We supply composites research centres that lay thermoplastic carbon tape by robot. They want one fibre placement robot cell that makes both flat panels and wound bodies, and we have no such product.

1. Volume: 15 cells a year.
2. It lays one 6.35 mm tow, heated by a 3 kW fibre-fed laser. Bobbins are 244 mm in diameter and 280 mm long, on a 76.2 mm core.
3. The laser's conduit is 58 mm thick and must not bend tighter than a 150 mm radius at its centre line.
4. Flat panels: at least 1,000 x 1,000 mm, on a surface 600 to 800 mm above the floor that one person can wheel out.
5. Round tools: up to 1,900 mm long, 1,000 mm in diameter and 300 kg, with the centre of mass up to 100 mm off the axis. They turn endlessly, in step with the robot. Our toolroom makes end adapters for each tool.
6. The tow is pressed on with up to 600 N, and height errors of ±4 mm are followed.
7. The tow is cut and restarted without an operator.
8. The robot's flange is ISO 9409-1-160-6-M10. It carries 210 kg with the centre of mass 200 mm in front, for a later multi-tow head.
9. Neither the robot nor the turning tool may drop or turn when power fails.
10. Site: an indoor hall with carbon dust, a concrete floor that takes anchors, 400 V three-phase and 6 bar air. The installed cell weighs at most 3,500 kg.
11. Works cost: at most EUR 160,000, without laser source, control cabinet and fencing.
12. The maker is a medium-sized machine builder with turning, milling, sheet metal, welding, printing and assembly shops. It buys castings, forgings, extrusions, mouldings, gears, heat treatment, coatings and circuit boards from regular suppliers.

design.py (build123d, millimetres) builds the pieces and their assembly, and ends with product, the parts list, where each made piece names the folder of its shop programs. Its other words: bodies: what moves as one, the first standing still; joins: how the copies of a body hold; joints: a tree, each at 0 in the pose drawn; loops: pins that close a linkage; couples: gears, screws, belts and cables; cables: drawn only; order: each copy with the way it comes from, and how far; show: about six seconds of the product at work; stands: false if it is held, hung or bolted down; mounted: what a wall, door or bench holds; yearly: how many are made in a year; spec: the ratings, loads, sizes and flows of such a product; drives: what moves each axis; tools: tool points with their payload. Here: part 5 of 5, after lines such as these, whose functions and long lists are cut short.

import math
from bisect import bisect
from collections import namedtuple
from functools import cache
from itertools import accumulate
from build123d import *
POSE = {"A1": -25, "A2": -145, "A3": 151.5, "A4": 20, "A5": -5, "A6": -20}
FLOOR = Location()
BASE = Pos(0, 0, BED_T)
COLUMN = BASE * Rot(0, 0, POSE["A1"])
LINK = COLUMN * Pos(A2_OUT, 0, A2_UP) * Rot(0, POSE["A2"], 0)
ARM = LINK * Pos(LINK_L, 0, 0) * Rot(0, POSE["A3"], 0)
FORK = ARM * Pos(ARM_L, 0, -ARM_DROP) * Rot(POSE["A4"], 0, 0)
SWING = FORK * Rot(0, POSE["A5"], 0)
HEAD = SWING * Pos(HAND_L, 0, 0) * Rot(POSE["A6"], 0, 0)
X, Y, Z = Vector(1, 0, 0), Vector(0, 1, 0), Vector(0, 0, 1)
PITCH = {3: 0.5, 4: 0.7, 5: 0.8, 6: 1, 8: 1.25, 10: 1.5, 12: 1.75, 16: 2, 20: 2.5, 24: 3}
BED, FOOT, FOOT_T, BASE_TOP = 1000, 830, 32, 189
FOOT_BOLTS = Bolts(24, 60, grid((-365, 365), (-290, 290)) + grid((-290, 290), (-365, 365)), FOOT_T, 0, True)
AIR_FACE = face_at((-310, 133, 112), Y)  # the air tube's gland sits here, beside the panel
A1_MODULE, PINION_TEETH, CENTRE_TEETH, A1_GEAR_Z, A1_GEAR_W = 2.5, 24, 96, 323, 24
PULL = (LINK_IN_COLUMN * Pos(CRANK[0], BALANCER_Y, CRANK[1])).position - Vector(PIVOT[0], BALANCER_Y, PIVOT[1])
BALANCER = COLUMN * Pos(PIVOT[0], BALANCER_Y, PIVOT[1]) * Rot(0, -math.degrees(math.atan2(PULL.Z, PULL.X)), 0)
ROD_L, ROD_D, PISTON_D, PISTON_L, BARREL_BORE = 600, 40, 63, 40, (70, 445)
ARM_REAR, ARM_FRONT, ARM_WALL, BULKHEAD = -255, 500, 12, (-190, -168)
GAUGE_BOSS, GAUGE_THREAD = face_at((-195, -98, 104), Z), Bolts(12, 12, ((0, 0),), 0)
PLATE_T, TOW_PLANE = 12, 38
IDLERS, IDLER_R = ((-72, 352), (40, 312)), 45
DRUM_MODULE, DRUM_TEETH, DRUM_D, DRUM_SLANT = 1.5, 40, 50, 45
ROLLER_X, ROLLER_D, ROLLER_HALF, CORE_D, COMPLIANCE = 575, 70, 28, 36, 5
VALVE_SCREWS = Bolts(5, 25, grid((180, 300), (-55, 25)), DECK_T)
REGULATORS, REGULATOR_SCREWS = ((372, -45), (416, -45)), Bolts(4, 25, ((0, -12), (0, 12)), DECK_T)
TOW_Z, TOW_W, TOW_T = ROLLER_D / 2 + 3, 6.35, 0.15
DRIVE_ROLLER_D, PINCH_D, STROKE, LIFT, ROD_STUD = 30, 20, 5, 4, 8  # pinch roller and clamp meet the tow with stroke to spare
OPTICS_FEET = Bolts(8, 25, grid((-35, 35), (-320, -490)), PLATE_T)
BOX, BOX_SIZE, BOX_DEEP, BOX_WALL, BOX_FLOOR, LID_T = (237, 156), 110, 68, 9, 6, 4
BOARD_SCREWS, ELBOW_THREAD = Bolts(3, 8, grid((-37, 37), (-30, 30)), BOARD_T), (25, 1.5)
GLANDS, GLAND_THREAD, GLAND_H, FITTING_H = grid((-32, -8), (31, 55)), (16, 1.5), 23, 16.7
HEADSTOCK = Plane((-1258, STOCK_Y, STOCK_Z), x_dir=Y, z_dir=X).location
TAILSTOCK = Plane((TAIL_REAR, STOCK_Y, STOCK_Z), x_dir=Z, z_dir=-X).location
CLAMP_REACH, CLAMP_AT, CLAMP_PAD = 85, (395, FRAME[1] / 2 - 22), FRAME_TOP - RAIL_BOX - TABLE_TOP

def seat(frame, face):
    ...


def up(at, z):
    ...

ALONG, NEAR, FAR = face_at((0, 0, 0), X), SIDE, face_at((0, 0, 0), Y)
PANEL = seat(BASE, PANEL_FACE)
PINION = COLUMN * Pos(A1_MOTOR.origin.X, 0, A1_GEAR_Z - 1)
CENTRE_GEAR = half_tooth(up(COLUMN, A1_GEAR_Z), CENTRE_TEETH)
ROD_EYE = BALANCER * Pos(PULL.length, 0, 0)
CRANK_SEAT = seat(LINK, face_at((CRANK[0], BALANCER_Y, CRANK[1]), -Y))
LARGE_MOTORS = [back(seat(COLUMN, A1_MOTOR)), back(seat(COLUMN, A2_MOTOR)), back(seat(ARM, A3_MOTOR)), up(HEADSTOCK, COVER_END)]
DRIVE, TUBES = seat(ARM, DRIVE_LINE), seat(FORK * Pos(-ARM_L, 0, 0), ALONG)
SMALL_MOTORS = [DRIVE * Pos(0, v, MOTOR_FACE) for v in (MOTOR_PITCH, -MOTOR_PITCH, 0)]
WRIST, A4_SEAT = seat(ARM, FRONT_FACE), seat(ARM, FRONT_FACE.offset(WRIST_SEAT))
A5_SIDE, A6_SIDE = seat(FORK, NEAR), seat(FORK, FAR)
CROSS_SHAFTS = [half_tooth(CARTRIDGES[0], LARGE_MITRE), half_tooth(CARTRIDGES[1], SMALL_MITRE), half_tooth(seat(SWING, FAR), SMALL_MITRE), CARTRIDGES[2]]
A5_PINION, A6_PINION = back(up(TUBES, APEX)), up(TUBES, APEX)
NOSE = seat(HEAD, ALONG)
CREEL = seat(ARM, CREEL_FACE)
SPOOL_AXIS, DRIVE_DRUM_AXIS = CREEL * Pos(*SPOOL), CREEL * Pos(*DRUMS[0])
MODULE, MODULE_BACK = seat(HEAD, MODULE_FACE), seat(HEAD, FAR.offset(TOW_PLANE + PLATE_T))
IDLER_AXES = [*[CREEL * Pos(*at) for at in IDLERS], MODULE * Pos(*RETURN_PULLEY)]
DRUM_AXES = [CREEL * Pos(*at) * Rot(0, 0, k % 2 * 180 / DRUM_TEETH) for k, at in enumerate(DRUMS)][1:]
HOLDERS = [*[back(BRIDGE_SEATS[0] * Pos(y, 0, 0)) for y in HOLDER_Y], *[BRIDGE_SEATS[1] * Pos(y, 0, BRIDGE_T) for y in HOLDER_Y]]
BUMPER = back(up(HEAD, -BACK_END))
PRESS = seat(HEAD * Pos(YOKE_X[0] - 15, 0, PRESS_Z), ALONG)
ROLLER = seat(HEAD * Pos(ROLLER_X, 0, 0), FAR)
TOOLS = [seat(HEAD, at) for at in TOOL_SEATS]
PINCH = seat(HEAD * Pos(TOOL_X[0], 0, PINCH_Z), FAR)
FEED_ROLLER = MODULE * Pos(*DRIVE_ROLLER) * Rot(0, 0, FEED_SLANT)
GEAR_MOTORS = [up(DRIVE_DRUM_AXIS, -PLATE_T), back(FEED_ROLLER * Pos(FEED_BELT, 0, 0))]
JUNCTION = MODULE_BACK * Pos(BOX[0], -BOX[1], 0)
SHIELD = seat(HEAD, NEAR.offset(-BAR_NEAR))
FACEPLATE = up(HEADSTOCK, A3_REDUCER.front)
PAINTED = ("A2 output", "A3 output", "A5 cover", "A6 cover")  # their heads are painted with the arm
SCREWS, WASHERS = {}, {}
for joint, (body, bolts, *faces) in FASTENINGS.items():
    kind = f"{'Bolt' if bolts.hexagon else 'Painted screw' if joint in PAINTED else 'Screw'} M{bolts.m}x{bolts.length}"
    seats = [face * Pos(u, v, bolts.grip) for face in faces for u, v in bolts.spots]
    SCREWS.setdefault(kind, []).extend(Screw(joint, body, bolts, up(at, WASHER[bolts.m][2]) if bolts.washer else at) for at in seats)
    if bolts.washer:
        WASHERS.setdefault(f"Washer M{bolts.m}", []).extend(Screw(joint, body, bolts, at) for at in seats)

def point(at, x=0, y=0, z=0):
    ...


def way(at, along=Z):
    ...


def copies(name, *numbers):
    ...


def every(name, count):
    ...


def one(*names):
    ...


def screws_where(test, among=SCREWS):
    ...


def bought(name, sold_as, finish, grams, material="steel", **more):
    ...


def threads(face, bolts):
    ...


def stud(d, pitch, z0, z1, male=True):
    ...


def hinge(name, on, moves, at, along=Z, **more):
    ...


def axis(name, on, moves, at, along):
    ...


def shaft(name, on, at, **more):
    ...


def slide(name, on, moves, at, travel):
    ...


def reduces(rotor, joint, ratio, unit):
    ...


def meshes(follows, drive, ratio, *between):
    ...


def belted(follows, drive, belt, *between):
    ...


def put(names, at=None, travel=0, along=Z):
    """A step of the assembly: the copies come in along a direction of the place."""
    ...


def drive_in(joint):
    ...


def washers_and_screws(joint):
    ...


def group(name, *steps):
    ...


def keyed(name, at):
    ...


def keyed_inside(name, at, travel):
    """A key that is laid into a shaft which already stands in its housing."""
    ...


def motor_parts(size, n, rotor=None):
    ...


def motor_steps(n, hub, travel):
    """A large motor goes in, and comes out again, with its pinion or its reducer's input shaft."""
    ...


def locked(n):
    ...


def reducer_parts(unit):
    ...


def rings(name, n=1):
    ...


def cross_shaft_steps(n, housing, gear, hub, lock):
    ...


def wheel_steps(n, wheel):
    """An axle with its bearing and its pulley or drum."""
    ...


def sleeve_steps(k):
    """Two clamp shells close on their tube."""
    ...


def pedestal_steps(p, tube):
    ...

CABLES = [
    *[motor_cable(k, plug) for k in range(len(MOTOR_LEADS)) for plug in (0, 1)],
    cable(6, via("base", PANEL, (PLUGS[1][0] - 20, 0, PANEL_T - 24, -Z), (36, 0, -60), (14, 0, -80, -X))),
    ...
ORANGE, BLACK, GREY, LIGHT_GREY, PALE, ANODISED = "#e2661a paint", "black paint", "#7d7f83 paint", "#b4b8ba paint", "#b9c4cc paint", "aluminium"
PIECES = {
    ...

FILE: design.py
    **bought("Laser optics", "laser homogeniser optics 3 kW, water-cooled, with fibre socket and pyrometer", "aluminium", 11000, "aluminium", threads=threads(FAR.offset(TOW_PLANE + PLATE_T), OPTICS_FEET)),
    **bought("Valve terminal", "valve terminal, five 5/2 solenoid valves 24 V 1 W", "#3a3d42 plastic", 1500, "aluminium", threads=threads(Plane.XY, VALVE_SCREWS)),
    **bought("Air regulator", "air pressure regulator 0 to 6 bar with gauge", "black plastic", 220, "aluminium", threads=threads(Plane.XY, REGULATOR_SCREWS)),
    **bought("Conduit elbow", "conduit elbow 90 degrees, size 56, M25 x 1.5", "black plastic", 260, "PA6", threads=[stud(*ELBOW_THREAD, 0, -BOX_WALL)]),
    **bought("Cable gland", "nylon cable gland M16 x 1.5 without locknut, for 4.5 to 10 mm", "#b4b8ba plastic", 6.4, "PA6", threads=[stud(*GLAND_THREAD, 0, -7)]),
    **bought("Air fitting", "push-in pneumatic fitting M5, 4 mm tube, straight, 10 bar", "nickel", 7.7, "brass", threads=[stud(5, PITCH[5], 0, -4)]),
    **bought("Grommet", "rubber grommet for a 25 mm hole, 25 x 19, 12 mm panel", "black rubber", 5, "rubber", flexible=True), **bought("Lid seal", "O-ring 115 x 2, NBR", "black rubber", 1.4, "rubber NBR"),
    **bought("Mastering gauge", "mastering gauge cartridge M12 with cap", "black plastic", 60, "PA6", threads=[stud(12, PITCH[12], 0, -GAUGE_THREAD.length)]),
    **bought("Eye bolt", "eye bolt DIN 580 M16", "blackened steel", 280, threads=[stud(16, PITCH[16], 0, -27)]),
    **bought("Castor", "fixed castor 160 with brake, 300 kg", "zinc steel", 2300), "Deck nut": {"bought": "ISO7040 M8"}, "Sheet screw": {"bought": "TAPPING 6.3x32"}, "Board screw": {"bought": "TAPPING 6.3x32"},
    **bought("Screw clamp", "screw clamp 250 x 85", PALE, 1100, threads=[stud(12, PITCH[12], CLAMP_PAD - 40, CLAMP_PAD - 62, False)]),
    **bought("Clamp spindle", "screw clamp 250 x 85", PALE, 250, threads=[stud(12, PITCH[12], CLAMP_PAD - 10, CLAMP_PAD - 85)]), **bought("Film roll", "roll of polyimide film, 736 wide", "#6b5326 plastic", 700, "plastic", prop=True),
    **{f"Washer M{m}": {"bought": f"ISO7089 M{m}"} for m in (4, 6, 8, 10)}, **bought("Washer M16", "large washer ISO7093 M16, 50 x 3", "zinc steel", 41),
    **{kind: {"bought": f"ISO{4017 if found[0].bolts.hexagon else 4762} {kind.split()[-1]}", **({"finish": ORANGE} if found[0].joint in PAINTED else {})} for kind, found in SCREWS.items()},
}

BODIES = {
    "base": [*one("Bedplate", "Base", "A1 reducer carrier")],
    "column": [*one("Column", "Cable guide tube", "A1 shaft seal", "A1 reducer case", "A2 reducer case"), *every("Trunnion pin", 2), *every("Large motor", 2), *every("Large brake", 2), *every("Large resolver", 2),
               "Hose clamp-4"],
    "A1 centre gear": one("A1 centre gear", "A1 reducer input"),
    "A1 rotor": one("Large rotor", "A1 pinion", "Hub set screw"),
    "A2 rotor": ["Large rotor-2", "A2 reducer input-1", "Hub set screw-2"],
    "balancer": one("Counterbalance", "Counterbalance cover", "Counterbalance far cover"),
    "balancer rod": one("Counterbalance rod"),
    "link": [*one("Link arm", "Crank pin", "Crank circlip", "Core plug", "A2 reducer carrier", "A3 reducer carrier"), *every("Hose clamp", 2)],
    "A3 rotor": ["Large rotor-3", "A3 reducer input-1", "Hub set screw-3"],
    "arm": [*one("Arm housing", "A3 reducer case", "Motor plate", "A4 tube bearing", "Wrist housing", "A4 reducer case", "Creel plate", "Spool brake", "Gear motor", "Tube anchor", "Drum guard", "Conduit mast"),
            "Hose clamp-3", "Large motor-3", "Large brake-3", "Large resolver-3", *every("Small motor", 3), *every("Small brake", 3), *every("Small resolver", 3), *every("Motor belt", 2),
            *[copy for name in ("Axle", "Axle circlip", "Wheel inner ring") for copy in copies(name, 1, 2, 4, 5, 6)], *every("Guard post", 4), *every("Conduit bridge", 2), *every("Conduit holder", 4),
            *every("Holder circlip", 4)],
    "A4 rotor": one("Small rotor", "Motor pulley", "Wrist set screw"),
    "A5 rotor": ["Small rotor-2", "Motor pulley-2", "Wrist set screw-2"],
    "A4 tube": [*one("A4 tube", "A4 pulley", "A4 tube inner ring", "A4 reducer input"), *every("A4 key", 2), *every("Large needle bearing", 2), "Wrist set screw-3"],
    "fork": [*one("Fork", "Mastering gauge", "A4 reducer carrier", "A5 tube bearing", "Gear cover", "A5 hub", "A6 hub", "A5 reducer carrier", "Swing inner ring"), "Small needle bearing-3", *every("Bearing cartridge", 2),
             *copies("Cross bearing", 1, 2, 3, 4, 5, 6, 9), *every("Wrist belt", 2), *every("Fork cover", 2)],
    "A5 tube": [*one("A5 tube", "A5 pulley", "A5 tube inner ring", "A5 mitre pinion", "Tube spacer"), *every("A5 key", 2), *copies("Small needle bearing", 1, 2, 4), "Wrist set screw-4"],
    "A6 shaft": [*one("A6 shaft", "Socket rotor", "A6 mitre gear", "Thrust bearing"), *copies("Small key", 10, 11)],
    **{name: [f"Cross shaft-{n}", f"Cross spacer-{n}", *copies("Cross inner ring", 2 * n - 1, 2 * n), *copies("Small key", 2 * n - 1, 2 * n), *wheels] for n, (name, *wheels) in enumerate((
        ("A5 cross shaft", "A5 mitre wheel-1", "Wrist pulley-1", "Wrist set screw-5"), ("A6 cross shaft", "A6 mitre gear-2", "Wrist pulley-2", "Wrist set screw-6"),
        ("A6 centre shaft", "A6 mitre gear-3", "Wrist pulley-3", "Wrist set screw-7"), ("A6 input", "A6 mitre gear-4", "A6 reducer input-1", "Wrist set screw-9")), 1)},
    "A5 input": ["A5 reducer input-1", "Cross inner ring-9", "Small key-9", "Wrist pulley-4", "Wrist set screw-8"],
    "swing": [*one("Swing housing", "A5 reducer case", "Swing bearing", "A6 reducer case"), "Bearing cartridge-3", *copies("Cross bearing", 7, 8)],
    "head": [*one("A6 reducer carrier", "Tool flange", "Flange pin", "Head adapter", "Back plate", "Guard ring", "Bumper frame", "Module plate", "Head deck", "Cylinder post", "Press cylinder", "Rail", "Feed belt",
                  "Tow guide", "Anvil", "Guide cap", "Cylinder bar", "Air nozzle", "Knife shield", "Optics bracket", "Laser optics", "Valve terminal", "Junction box", "Valve board", "Box lid", "Conduit elbow"),
             *every("Side plate", 2), *every("Tool cylinder", 3), *every("Air regulator", 2), "Axle-3", "Wheel inner ring-3", "Wheel bearing-7", "Gear motor-2", "Tube anchor-2",
             *one("Grommet", "Feed guard", "Air fitting", "Lid seal"), *every("Cable gland", 4), "Axle circlip-3"],
    "yoke": [*one("Yoke", "Carriage", "Press rod", "Roller axle"), *every("Roller cheek", 2), *every("Roller inner ring", 2), *every("Roller spacer", 2), "Air fitting-2"],
    "roller": [*one("Roller core", "Roller tyre", "Roller sleeve"), *every("Roller bearing", 2)],
    "feed roller": ["Feed roller-1", "Feed pulley-1", "Pulley set screw-1", "Wheel inner ring-7"],
    "feed motor": ["Gear motor shaft-2", "Feed pulley-2", "Pulley set screw-2"],
    "pinch": one("Tool rod", "Pinch fork", "Pinch pin"),
    "pinch roller": one("Pinch roller"),
    "clamp": ["Tool rod-2", "Clamp plunger-1"],
    "knife": ["Tool rod-3", "Knife-1"],
    "spool": one("Spool brake shaft", "Mandrel", "Mandrel set screw", "Bobbin", "Mandrel cap"),
    **{f"pulley {n}": [f"Tow pulley-{n}", f"Wheel bearing-{n}"] for n in (1, 2, 3)},
    "drum 0": one("Drive drum", "Drum set screw", "Gear motor shaft"),
    **{f"drum {n}": [f"Drum-{n}", f"Wheel bearing-{n + 3}"] for n in (1, 2, 3)},
    "faceplate": one("Faceplate", "Headstock reducer carrier"),
    "headstock rotor": ["Large rotor-4", "Headstock reducer input-1", "Hub set screw-4"],
    "tail spindle": [*one("Tail spindle", "Tail faceplate", "Tail cap"), *every("Tail inner ring", 2)],
}
for name, members in BODIES.items():
    members += screws_where(lambda s: s.body == name, {**SCREWS, **WASHERS})

PRESSED = [
    ("Cable guide tube-1", "Column-1"), ("A1 shaft seal-1", "Column-1"), ("A1 centre gear-1", "A1 reducer input-1"), ("Crank pin-1", "Link arm-1"), ("Core plug-1", "Link arm-1"),
    *[(name, "A4 tube-1") for name in ("A4 tube inner ring-1", *every("Large needle bearing", 2))], ("A4 tube bearing-1", "Arm housing-1"),
    *[(name, "A5 tube-1") for name in ("A5 tube inner ring-1", *copies("Small needle bearing", 1, 2, 4))], ("A5 tube bearing-1", "Fork-1"),
    ("Small needle bearing-3", "Gear cover-1"),
    # These four are tapped on (k5 in H7), not pressed: keys carry the torque, and each is shut in between its bearing and its mate
    ("A4 reducer input-1", "A4 tube-1"), ("A5 mitre pinion-1", "A5 tube-1"), ("A6 mitre gear-1", "A6 shaft-1"), ("Socket rotor-1", "A6 shaft-1"),
    *[(name, BODIES[body][0]) for body in ("A5 cross shaft", "A6 cross shaft", "A6 centre shaft", "A6 input", "A5 input") for name in BODIES[body][1:] if "ring" in name or "mitre" in name],
    *[(f"Cross bearing-{2 * n + k}", housing) for n, housing in enumerate(("Bearing cartridge-1", "Bearing cartridge-2", "A6 hub-1", "Bearing cartridge-3")) for k in (1, 2)], ("Cross bearing-9", "A5 hub-1"),
    ("Swing bearing-1", "Swing housing-1"), ("Swing inner ring-1", "A6 hub-1"),
    *[(f"Wheel inner ring-{n}", f"Axle-{n}") for n in range(1, 7)], *[(f"Wheel bearing-{n}", wheel) for n, wheel in enumerate((*every("Tow pulley", 3), *every("Drum", 3), "Module plate-1"), 1)],
    ("Wheel inner ring-7", "Feed roller-1"), *[(f"Conduit holder-{n}", f"Conduit bridge-{(n + 1) // 2}") for n in range(1, 5)],
    *[pair for n in (1, 2) for pair in ((f"Roller bearing-{n}", "Roller core-1"), (f"Roller inner ring-{n}", "Roller axle-1"), (f"Tail bearing-{n}", "Tail barrel-1"), (f"Tail inner ring-{n}", "Tail spindle-1"))],
    ("Flange pin-1", "Tool flange-1"), ("Pinch pin-1", "Pinch fork-1"),  # dowels of m6 in reamed holes, drawn at their nominal size
    ("Roller sleeve-1", "Roller tyre-1"),  # it is shrunk on with hot air, and drawn as shrunk
]
CLAMPED_TUBES = [*[f"{stock} tube-{n}" for stock in ("Headstock", "Tailstock") for n in (1, 1, 2, 2)], "Tail barrel-1"]
WELDED = [*[(f"Cross rail-{n}", f"Side rail-{side}") for n in range(1, 5) for side in (1, 2)], *[pair for n in range(1, 5) for pair in ((f"Leg-{n}", f"Cross rail-{(n + 3) // 2}"), (f"Castor plate-{n}", f"Leg-{n}"))]]
ROD_TRAVEL = [round(BARREL_BORE[0] + ROD_L - PULL.length, 1) + 0.1, round(BARREL_BORE[1] - PISTON_L + ROD_L - PULL.length, 1) - 0.1]

JOINTS = [
    axis("A1", "base", "column", COLUMN, Z), axis("A2", "column", "link", LINK, Y), axis("A3", "link", "arm", ARM, Y), axis("A4", "arm", "fork", FORK, X), axis("A5", "fork", "swing", SWING, Y),
    axis("A6", "swing", "head", HEAD, X), hinge("headstock", "base", "faceplate", FACEPLATE), shaft("headstock rotor", "base", LARGE_MOTORS[3]), shaft("tail spindle", "base", TAILSTOCK),
    shaft("A1 centre gear", "column", CENTRE_GEAR), shaft("A1 rotor", "column", PINION), shaft("A2 rotor", "column", LARGE_MOTORS[1]), shaft("A3 rotor", "arm", LARGE_MOTORS[2]),
    hinge("balancer", "column", "balancer", BALANCER, Y), slide("balancer rod", "balancer", "balancer rod", seat(ROD_EYE, ALONG), ROD_TRAVEL),
    shaft("A4 tube", "arm", up(DRIVE, BULKHEAD[0])), shaft("A4 rotor", "arm", SMALL_MOTORS[0]), shaft("A5 rotor", "arm", SMALL_MOTORS[1]), shaft("A5 tube", "fork", A5_PINION), shaft("A6 shaft", "fork", A6_PINION),
    shaft("A5 cross shaft", "fork", CROSS_SHAFTS[0]), shaft("A6 cross shaft", "fork", CROSS_SHAFTS[1]), shaft("A6 centre shaft", "swing", CROSS_SHAFTS[2]), shaft("A6 input", "swing", CROSS_SHAFTS[3]),
    shaft("A5 input", "swing", A5_SIDE), slide("compaction", "head", "yoke", PRESS, [-COMPLIANCE, COMPLIANCE]), shaft("roller", "yoke", ROLLER), shaft("feed roller", "head", FEED_ROLLER),
    shaft("feed motor", "head", GEAR_MOTORS[1]), *[slide(name, "head", name, at, [0, end]) for name, at, end in zip(("pinch", "clamp", "knife"), TOOLS, (LIFT + TOW_T, LIFT + TOW_T, STROKE))],
    shaft("pinch roller", "pinch", PINCH),
    shaft("spool", "arm", SPOOL_AXIS), *[shaft(f"pulley {n}", on, at) for n, (on, at) in enumerate(zip(("arm", "arm", "head"), IDLER_AXES), 1)],
    *[shaft(f"drum {n}", "arm", at) for n, at in enumerate((DRIVE_DRUM_AXIS, *DRUM_AXES))],
]

# The shafts of A5 and A6 also turn with the wrist axes before them, which the controller takes out; these ratios hold with those axes at rest
COUPLES = [
    reduces("A1 centre gear", "A1", 62.5, "A1"), meshes("A1 rotor", "A1 centre gear", -CENTRE_TEETH / PINION_TEETH, "A1 pinion-1", "A1 centre gear-1"), reduces("A2 rotor", "A2", -265, "A2"),
    reduces("A3 rotor", "A3", 250, "A3"), reduces("A4 tube", "A4", 220, "A4"), belted("A4 rotor", "A4 tube", "Motor belt-1", "Motor pulley-1", "A4 pulley-1"),
    reduces("A5 input", "A5", 240, "A5"), belted("A5 cross shaft", "A5 input", "Wrist belt-1", "Wrist pulley-1", "Wrist pulley-4"), meshes("A5 tube", "A5 cross shaft", -1, "A5 mitre pinion-1", "A5 mitre wheel-1"),
    belted("A5 rotor", "A5 tube", "Motor belt-2", "Motor pulley-2", "A5 pulley-1"),
    reduces("A6 input", "A6", 155, "A6"), meshes("A6 centre shaft", "A6 input", -1, "A6 mitre gear-3", "A6 mitre gear-4"), belted("A6 cross shaft", "A6 centre shaft", "Wrist belt-2", "Wrist pulley-2", "Wrist pulley-3"),
    meshes("A6 shaft", "A6 cross shaft", -1, "A6 mitre gear-1", "A6 mitre gear-2"), reduces("headstock rotor", "headstock", 150, "Headstock"),
    belted("feed motor", "feed roller", "Feed belt-1", "Feed pulley-2", "Feed pulley-1"), *[meshes(f"drum {n}", f"drum {n - 1}", -1, f"Drum-{n}", f"Drum-{n - 1}" if n > 1 else "Drive drum-1") for n in (1, 2, 3)],
]

# The axes are rated by their reducers. A2's counterbalance carries the weight beyond that rating. The tail spindle has no drive: a mandrel turns it.
DRIVES = [
    {"joint": "A1", "by": ["Large motor-1", "Large rotor-1"], "rated": 4900, "peak": 12250, "speed": 105, "brake": True},
    {"joint": "A2", "by": ["Large motor-2", "Large rotor-2"], "rated": 6700, "peak": 17000, "speed": 101, "brake": True},
    {"joint": "A3", "by": ["Large motor-3", "Large rotor-3"], "rated": 4900, "peak": 12250, "speed": 107, "brake": True},
    {"joint": "A4", "by": ["Small motor-1", "Small rotor-1"], "rated": 1200, "peak": 2500, "speed": 136, "brake": True},
    {"joint": "A5", "by": ["Small motor-2", "Small rotor-2"], "rated": 1200, "peak": 2500, "speed": 129, "brake": True, "with": "A4"},
    {"joint": "A6", "by": ["Small motor-3", "Socket rotor-1"], "rated": 800, "peak": 1900, "speed": 206, "brake": True, "with": "A4"},
    {"joint": "headstock", "by": ["Large motor-4", "Large rotor-4"], "rated": 3800, "peak": 9500, "speed": 120, "brake": True},
    {"joint": "compaction", "by": one("Press cylinder", "Press rod"), "rated": 750, "peak": 750, "speed": 200},
    *[{"joint": name, "by": [f"Tool cylinder-{n}", f"Tool rod-{n}"], "rated": 120, "peak": 120, "speed": 500} for n, name in enumerate(("pinch", "clamp", "knife"), 1)],
    {"joint": "feed roller", "by": ["Gear motor-2", "Gear motor shaft-2"], "rated": 1.1, "peak": 3, "speed": 3900},
    {"joint": "drum 0", "by": one("Gear motor", "Gear motor shaft"), "rated": 1.2, "peak": 3, "speed": 3900},
]

# A belt is hooked on as its motor goes in, or slid on with its two pulleys
ORDER = [
    put("Bedplate-1"),
    group("column", put("Column-1"), put("A1 shaft seal-1", COLUMN, 100, -Z), put("Cable guide tube-1", COLUMN, 240),
          group("A1 reducer", put([*reducer_parts("A1"), "A1 reducer input-1"]), put("A1 centre gear-1", COLUMN, 30)), put("@A1 reducer", COLUMN, 200, -Z), drive_in("A1 case"), put("Base-1", COLUMN, 60, -Z), drive_in("A1 output")),
    put("@column", FLOOR, 50),
    *[{"put": screws_where(lambda s: s.joint == "foot" and s.place.position.X * side > 0), "path": [[0, 0, FOOT_BOLTS.length + 2], [side * BED, 0, 0]]} for side in (-1, 1)],
    put("Earth lug-1", FLOOR, 10), *washers_and_screws("earth"),
    group("panel", put("Connector panel-1"), put("Resolver converter-1", PANEL, 20, -Z), drive_in("converter"), put(every("Base socket", 2), PANEL, 40), drive_in("sockets")), put("@panel", PANEL, 130), drive_in("panel"),
    put("Cable gland-5", seat(BASE, AIR_FACE), 12),
    *motor_steps(1, "A1 pinion-1", 90), drive_in("A1 motor"), put("Hose clamp-4", COLUMN, 70), *washers_and_screws("column hose"),
    put(reducer_parts("A2"), COLUMN, 240, -Y), drive_in("A2 case"), *motor_steps(2, "A2 reducer input-1", 270), drive_in("A2 motor"),
    group("link", put("Link arm-1"), put("Core plug-1", LINK, 20, -Y)), put("@link", LINK, 250, -Y), drive_in("A2 output"),
    group("counterbalance", put(one("Counterbalance", "Counterbalance rod")), put(one("Counterbalance cover", "Counterbalance far cover"), BALANCER, 300), drive_in("balancer cover")),
    put("@counterbalance", BALANCER, 1000, -X),
    put("Trunnion pin-1", COLUMN, 80, -Y), drive_in("trunnion 1"), put("Trunnion pin-2", COLUMN, 80, Y), drive_in("trunnion 2"), put("Crank pin-1", CRANK_SEAT, 130), put("Crank circlip-1", CRANK_SEAT, 12, -Z),
    group("forearm", put("Arm housing-1"), put(reducer_parts("A3"), ARM, 300, -Y), drive_in("A3 case"), *motor_steps(3, "A3 reducer input-1", 340), drive_in("A3 motor"),
          put("Wrist housing-1", WRIST, 20), drive_in("wrist housing"), put([*reducer_parts("A4"), "A4 reducer input-1"], WRIST, 100), drive_in("A4 case"),
          group("A4 tube", put("A4 tube-1"), put("Large needle bearing-2", DRIVE, 620, -Z), put(rings("A4 tube"), DRIVE, 60, -Z), keyed(every("A4 key", 2), DRIVE), put("A4 pulley-1", DRIVE, 40, -Z), locked(3),
                put("Large needle bearing-1", DRIVE, 30, -Z)),
          put("@A4 tube", DRIVE, 1100, -Z),
          group("fork", put("Fork-1"), put("Mastering gauge-1", FORK, 20), put(rings("A5 tube"), TUBES, 30, -Z)), put("@fork", TUBES, 30), drive_in("A4 output"),
          group("A5 tube", put("A5 tube-1"), put("Small needle bearing-4", TUBES, 620, -Z), put("Small needle bearing-1", TUBES, 30, -Z), put("Small needle bearing-2", TUBES, 30), put("Tube spacer-1", TUBES, 90),
                keyed("A5 key-2", TUBES), put("A5 mitre pinion-1", TUBES, 40)),
          put("@A5 tube", TUBES, 1600), keyed_inside("A5 key-1", TUBES, 40), put("A5 pulley-1", TUBES, 40, -Z), locked(4),
          group("A5 cartridge", *cross_shaft_steps(1, "Bearing cartridge-1", "A5 mitre wheel-1", "Wrist pulley-1", 5)), put("@A5 cartridge", A5_SIDE, 110), drive_in("A5 cartridge"),
          group("A6 shaft", put("A6 shaft-1"), keyed("Small key-11", TUBES), put("A6 mitre gear-1", TUBES, 70), put("Thrust bearing-1", TUBES, 25)), put("@A6 shaft", TUBES, 1650), keyed("Small key-10", TUBES),
          put("Motor plate-1", DRIVE, 70, -Z), drive_in("motor plate"),
          *[step for n in (1, 2) for step in (group(f"wrist motor {n}", put(motor_parts("Small", n)), put(f"Motor pulley-{n}", DRIVE, 70), locked(n)), put(f"@wrist motor {n}", DRIVE, 90, -Z))],
          # The middle motor goes on while the fork is still open: an anvil between the cheeks backs the A6 shaft's front end.
          {"put": every("Motor belt", 2), "in_place": "wound"}, put(motor_parts("Small", 3, "Socket rotor-1"), DRIVE, 60, -Z), drive_in("wrist motors"),
          group("A6 cartridge", *cross_shaft_steps(2, "Bearing cartridge-2", "A6 mitre gear-2", "Wrist pulley-2", 6)), put("@A6 cartridge", A6_SIDE, 110), drive_in("A6 cartridge"),
          group("gear cover", put("Gear cover-1"), put("Small needle bearing-3", TUBES, 30, -Z)), put("@gear cover", TUBES, 320), drive_in("gear cover"),
          group("swing", put("Swing housing-1"), put(rings("Swing"), A6_SIDE, 30), group("A6 input", *cross_shaft_steps(4, "Bearing cartridge-3", "A6 mitre gear-4", "A6 reducer input-1", 9)),
                put("@A6 input", NOSE, 210), drive_in("swing cartridge"), put(reducer_parts("A6"), NOSE, 100), drive_in("A6 case"), put(reducer_parts("A5"), A5_SIDE, 80), drive_in("A5 case"),
                put("Tool flange-1", NOSE, 50), drive_in("A6 output")),
          put("@swing", TUBES, 230), put("A5 hub-1", A5_SIDE, 50), drive_in("A5 output"), drive_in("A5 hub"), put("A5 reducer input-1", A5_SIDE, 90), put(rings("Cross", 9), A5_SIDE, 50),
          keyed("Small key-9", A5_SIDE), put("Wrist pulley-4", A5_SIDE, 30), locked(8),
          group("A6 hub", *cross_shaft_steps(3, "A6 hub-1", "A6 mitre gear-3", "Wrist pulley-3", 7)), put("@A6 hub", A6_SIDE, 110), drive_in("A6 hub"),
          {"put": every("Wrist belt", 2), "in_place": "wound"}, put("Fork cover-1", A5_SIDE, 50), drive_in("A5 cover"), put("Fork cover-2", A6_SIDE, 50), drive_in("A6 cover")),
    put("@forearm", ARM, 200, Y), drive_in("A3 output"), put(every("Hose clamp", 3), ARM, 70, -Y), *washers_and_screws("link hose"), *washers_and_screws("arm hose"),
    group("creel", put("Creel plate-1"), put(one("Spool brake", "Spool brake shaft"), CREEL, 80, -Z), drive_in("spool brake"), put("Mandrel-1", CREEL, 60), put("Mandrel set screw-1", CREEL, 35, Y),
          put(one("Gear motor", "Gear motor shaft"), CREEL, 50, -Z),
          drive_in("drum motor"), put("Drive drum-1", CREEL, 30), put("Drum set screw-1", CREEL, 30, Y),
          *[step for n, wheel in ((1, "Tow pulley-1"), (2, "Tow pulley-2"), (4, "Drum-1"), (5, "Drum-2"), (6, "Drum-3")) for step in wheel_steps(n, wheel)],
          drive_in("creel axles"), put("Tube anchor-1", CREEL, 60), drive_in("creel anchor"), put(every("Guard post", 4), CREEL, 70), drive_in("guard posts"),
          *[step for n in (1, 2) for step in (group(f"bridge {n}", put(f"Conduit bridge-{n}"), put(copies("Conduit holder", 2 * n - 1, 2 * n), HOLDERS[2 * n - 1], 35),
                                                     put(copies("Holder circlip", 2 * n - 1, 2 * n), HOLDERS[2 * n - 1], 15, -Z)), put(f"@bridge {n}", ARM, 200))],
          drive_in("bridges"), put("Conduit mast-1", CREEL, 60, -Z), drive_in("mast"), put("Drum guard-1", CREEL, 20), *washers_and_screws("guard")),
    put("@creel", ARM, 500), drive_in("creel"), put("Bobbin-1", CREEL, 300), put("Mandrel cap-1", CREEL, 20), *washers_and_screws("mandrel cap"),
    put("Flange pin-1", NOSE, 20), put("Head adapter-1", NOSE, 20), drive_in("adapter"),
    group("head frame", put("Back plate-1"), put("Module plate-1", NOSE, 20), drive_in("module plate"), put("Grommet-1", MODULE, 20), put("Guard ring-1", NOSE, 20, -Z), drive_in("guard ring")),
    put("@head frame", NOSE, 40), drive_in("back plate"),
    *wheel_steps(3, "Tow pulley-3"), drive_in("head axle"), put("Tube anchor-2", MODULE, 60), drive_in("head anchor"),
    put(rings("Wheel", 7), MODULE, 20), put("Feed roller-1", MODULE, 40), put(["Gear motor-2", "Gear motor shaft-2"], MODULE, 50), drive_in("feed motor"), put(every("Feed pulley", 2), MODULE_BACK, 30),
    put(every("Pulley set screw", 2), FEED_ROLLER, 12, Y), {"put": ["Feed belt-1"], "in_place": "wound"}, put("Feed guard-1", MODULE_BACK, 30), *washers_and_screws("feed guard"),
    group("feed", put("Cylinder bar-1"), put("Air fitting-1", HEAD, 10), *[put([f"Tool cylinder-{n}", f"Tool rod-{n}"], HEAD, 30) for n in (1, 2, 3)], drive_in("tool cylinders"),
          group("pinch", put("Pinch fork-1"), put("Pinch roller-1", HEAD, 30, -Z), put("Pinch pin-1", PINCH, 25)), put("@pinch", HEAD, 10, -Z), put(one("Clamp plunger", "Knife"), HEAD, 10, -Z),
          put("Air nozzle-1", HEAD, 20, X)),
    group("guide", put("Tow guide-1"), put("Anvil-1", HEAD, 10), put("Guide cap-1", HEAD, 10), drive_in("guide cap")),
    put("@feed", MODULE, 120), drive_in("cylinder bar"), {"put": ["@guide"], "path": [[round(-10 * c, 3) for c in way(HEAD)], [round(120 * c, 3) for c in way(MODULE)]]}, drive_in("tow guide"),
    put("Knife shield-1", SHIELD, 20), drive_in("shield"),
    group("compaction", put("Head deck-1"), put("Valve terminal-1", HEAD, 20, -Z), drive_in("valves"), put(every("Air regulator", 2), HEAD, 20, -Z), drive_in("regulators"),
          put(one("Rail", "Carriage"), HEAD, 30), drive_in("rail"), group("post", put("Cylinder post-1"), put(one("Press cylinder", "Press rod"), NOSE, 20), drive_in("press")), put("@post", HEAD, 100),
          drive_in("post foot"), put("Yoke-1", HEAD, 80), drive_in("carriage"), drive_in("press rod"), put("Roller cheek-2", ROLLER, 20), drive_in("far cheek"),
          group("roller", put("Roller core-1"), put("Roller tyre-1", ROLLER, 60), put("Roller sleeve-1", ROLLER, 60), put(rings("Roller", 1), ROLLER, 10, -Z), put("Roller axle-1", ROLLER, 80),
                put(rings("Roller", 2), ROLLER, 20), put("Roller spacer-1", ROLLER, 15, -Z), put("Roller spacer-2", ROLLER, 15)),
          put("@roller", ROLLER, 90, -Z), put("Roller cheek-1", ROLLER, 20, -Z), drive_in("near cheek"), put("Air fitting-2", ROLLER, 10)),
    {"put": ["@compaction"], "path": [[round(-45 * c, 3) for c in way(HEAD)], [round(200 * c, 3) for c in way(MODULE)]]}, drive_in("post side"), put("Side plate-1", MODULE, 20), drive_in("near plate"),
    put("Side plate-2", MODULE_BACK, 20), drive_in("far plate"), put("Bumper frame-1", BUMPER, 20), drive_in("bumper"),
    group("box", put("Junction box-1"), put(every("Cable gland", 4), JUNCTION, 12, X)), put("@box", JUNCTION, 80), drive_in("junction box"), put("Valve board-1", JUNCTION, 60), drive_in("board"),
    put("Lid seal-1", JUNCTION, 5), put("Box lid-1", JUNCTION, 10), drive_in("lid"), put("Conduit elbow-1", HEAD, 20),
    group("optics", put("Optics bracket-1"), put("Laser optics-1", MODULE, 20), drive_in("optics")), put("@optics", HEAD, 150), drive_in("optics bracket"),
    *pedestal_steps(0, "Headstock tube"), *pedestal_steps(1, "Tailstock tube"), *washers_and_screws("levelling"), put(every("Jack block", 8), FLOOR, 60), drive_in("jacks"), drive_in("push -1"), drive_in("push 1"),
    put("Headstock plate-1", FLOOR, 30), drive_in("head plate"),
    group("headstock", put("Gearcase-1"), put(reducer_parts("Headstock"), HEADSTOCK, 350), drive_in("headstock case"), put("Rear cover-1", HEADSTOCK, 160, -Z), drive_in("rear cover"),
          *motor_steps(4, "Headstock reducer input-1", 400), drive_in("headstock motor"), put("Eye bolt-1", FLOOR, 40), put("Faceplate-1", HEADSTOCK, 20), drive_in("faceplate")),
    put("@headstock", FLOOR, 30), drive_in("gearcase"), put("Tailstock plate-1", FLOOR, 30), drive_in("tail plate"),
    group("tailstock", put("Tail barrel-1"), put(rings("Tail", 2), TAILSTOCK, 50), put("Tail spindle-1", TAILSTOCK, 350), put(rings("Tail", 1), TAILSTOCK, 50, -Z), put("Tail cap-1", TAILSTOCK, 20, -Z),
          drive_in("tail cap"), *sleeve_steps(8), put("Tail faceplate-1", TAILSTOCK, 30), drive_in("tail faceplate")),
    put("@tailstock", FLOOR, 40), drive_in("tailstock"),
    group("trolley", put("Side rail-1"), put(every("Cross rail", 4), FLOOR, 50), put("Side rail-2", FLOOR, 50), put(every("Leg", 4), FLOOR, 30, -Z), put(every("Castor plate", 4), FLOOR, 30, -Z),
          put(every("Castor", 4), FLOOR, 30, -Z), drive_in("castors"), put("Trolley deck-1", FLOOR, 30), *washers_and_screws("deck"), put(every("Deck nut", 6), FLOOR, 30, -Z), put("Table board-2", FLOOR, 30),
          put("Table board-1", FLOOR, 30), put(every("Board screw", 2), FLOOR, 45, -Z), put("Lay-up sheet-1", FLOOR, 30), put(every("Sheet screw", 4), FLOOR, 40), *[put([f"Screw clamp-{n}", f"Clamp spindle-{n}"], FLOOR, 120, -Y) for n in (1, 2)]),
    put("@trolley", FLOOR, 2200, -Y), put("Film roll-1", FLOOR, 60),
]

# One course of 700 across the lay-up sheet, as taught: A1 to A6 above its start, at five points along it, and above its end.
COURSE = [(-104.5, -70.7, 82.6, 9.8, 80.7, -106.3), (-104.5, -68.8, 87.4, 10.1, 74.2, -107.5), (-99.5, -70.3, 89.5, 10.3, 72.7, -102.7), (-94.3, -71.1, 90.6, 10.5, 71.5, -97.7),
          (-89, -71.3, 90.9, 10.6, 70.5, -92.6), (-83.7, -70.9, 90.3, 10.6, 69.8, -87.4), (-83.7, -72.8, 85.5, 10.2, 76.4, -86.1)]
COURSE_STEP = 175


def taught(k):
    return {name: round(angle - POSE[name], 1) for name, angle in zip(POSE, COURSE[k])}


def laid(length):
    """How far each wheel turns while this much tow is laid."""
    wheels = {"roller": ROLLER_D / 2, "spool": -75, "pulley 1": -IDLER_R, "pulley 2": IDLER_R, "pulley 3": IDLER_R, "drum 0": DRUM_D / 2}
    return {name: round(math.degrees(length / r)) for name, r in wheels.items()}


SHOW = [
    {"move": {"A1": -45, "A2": 35, "A3": -45, "A5": 40, "headstock": 90}, "seconds": 1},
    {"move": {**taught(0), "headstock": 180}, "seconds": 1},
    {"move": {**taught(1), "pinch": LIFT, "feed roller": -300}, "seconds": 0.5},
    *[{"move": {**taught(k + 1), **laid(k * COURSE_STEP), "pinch": 0}, "seconds": 0.4, "steady": True} for k in (1, 2, 3, 4)],
    {"move": {"knife": STROKE, "clamp": LIFT}, "seconds": 0.2},
    {"move": {**taught(6), "knife": 0}, "seconds": 0.5},
    {"move": {**dict.fromkeys(POSE, 0), "clamp": 0}, "seconds": 1.6},
]

product = {
    "name": "Fibre placement robot cell",
    "yearly": 15,
    "pieces": PIECES,
    "bodies": BODIES,
    "joins": [*[[a, b, "press"] for a, b in PRESSED], *[[f"Clamp shell-{2 * k + side}", tube, "clamp"] for k, tube in enumerate(CLAMPED_TUBES) for side in (1, 2)], *[[a, b, "weld"] for a, b in WELDED],
              ["Table board-1", "Table board-2", "glue"], ["Roller tyre-1", "Roller core-1", "glue"], ["Air nozzle-1", "Cylinder bar-1", "glue"], ["Film roll-1", "Table board-1", "rests"]],
    "joints": JOINTS,
    "loops": [{"between": ["balancer rod", "link"], "at": point(CRANK_SEAT), "axis": way(CRANK_SEAT)}],
    "couples": COUPLES,
    "drives": DRIVES,
    "tools": [{"on": "Tool flange-1", "at": point(HEAD), "payload_kg": 210}],
    "cables": CABLES,
    "order": ORDER,
    "show": SHOW,
    "stands": False,
    "mounted": ["Bedplate-1", *every("Floor plate", 2)],
    "spec": {"grams": 1000 * (1154 + 45 + 35 + 1716)},
}
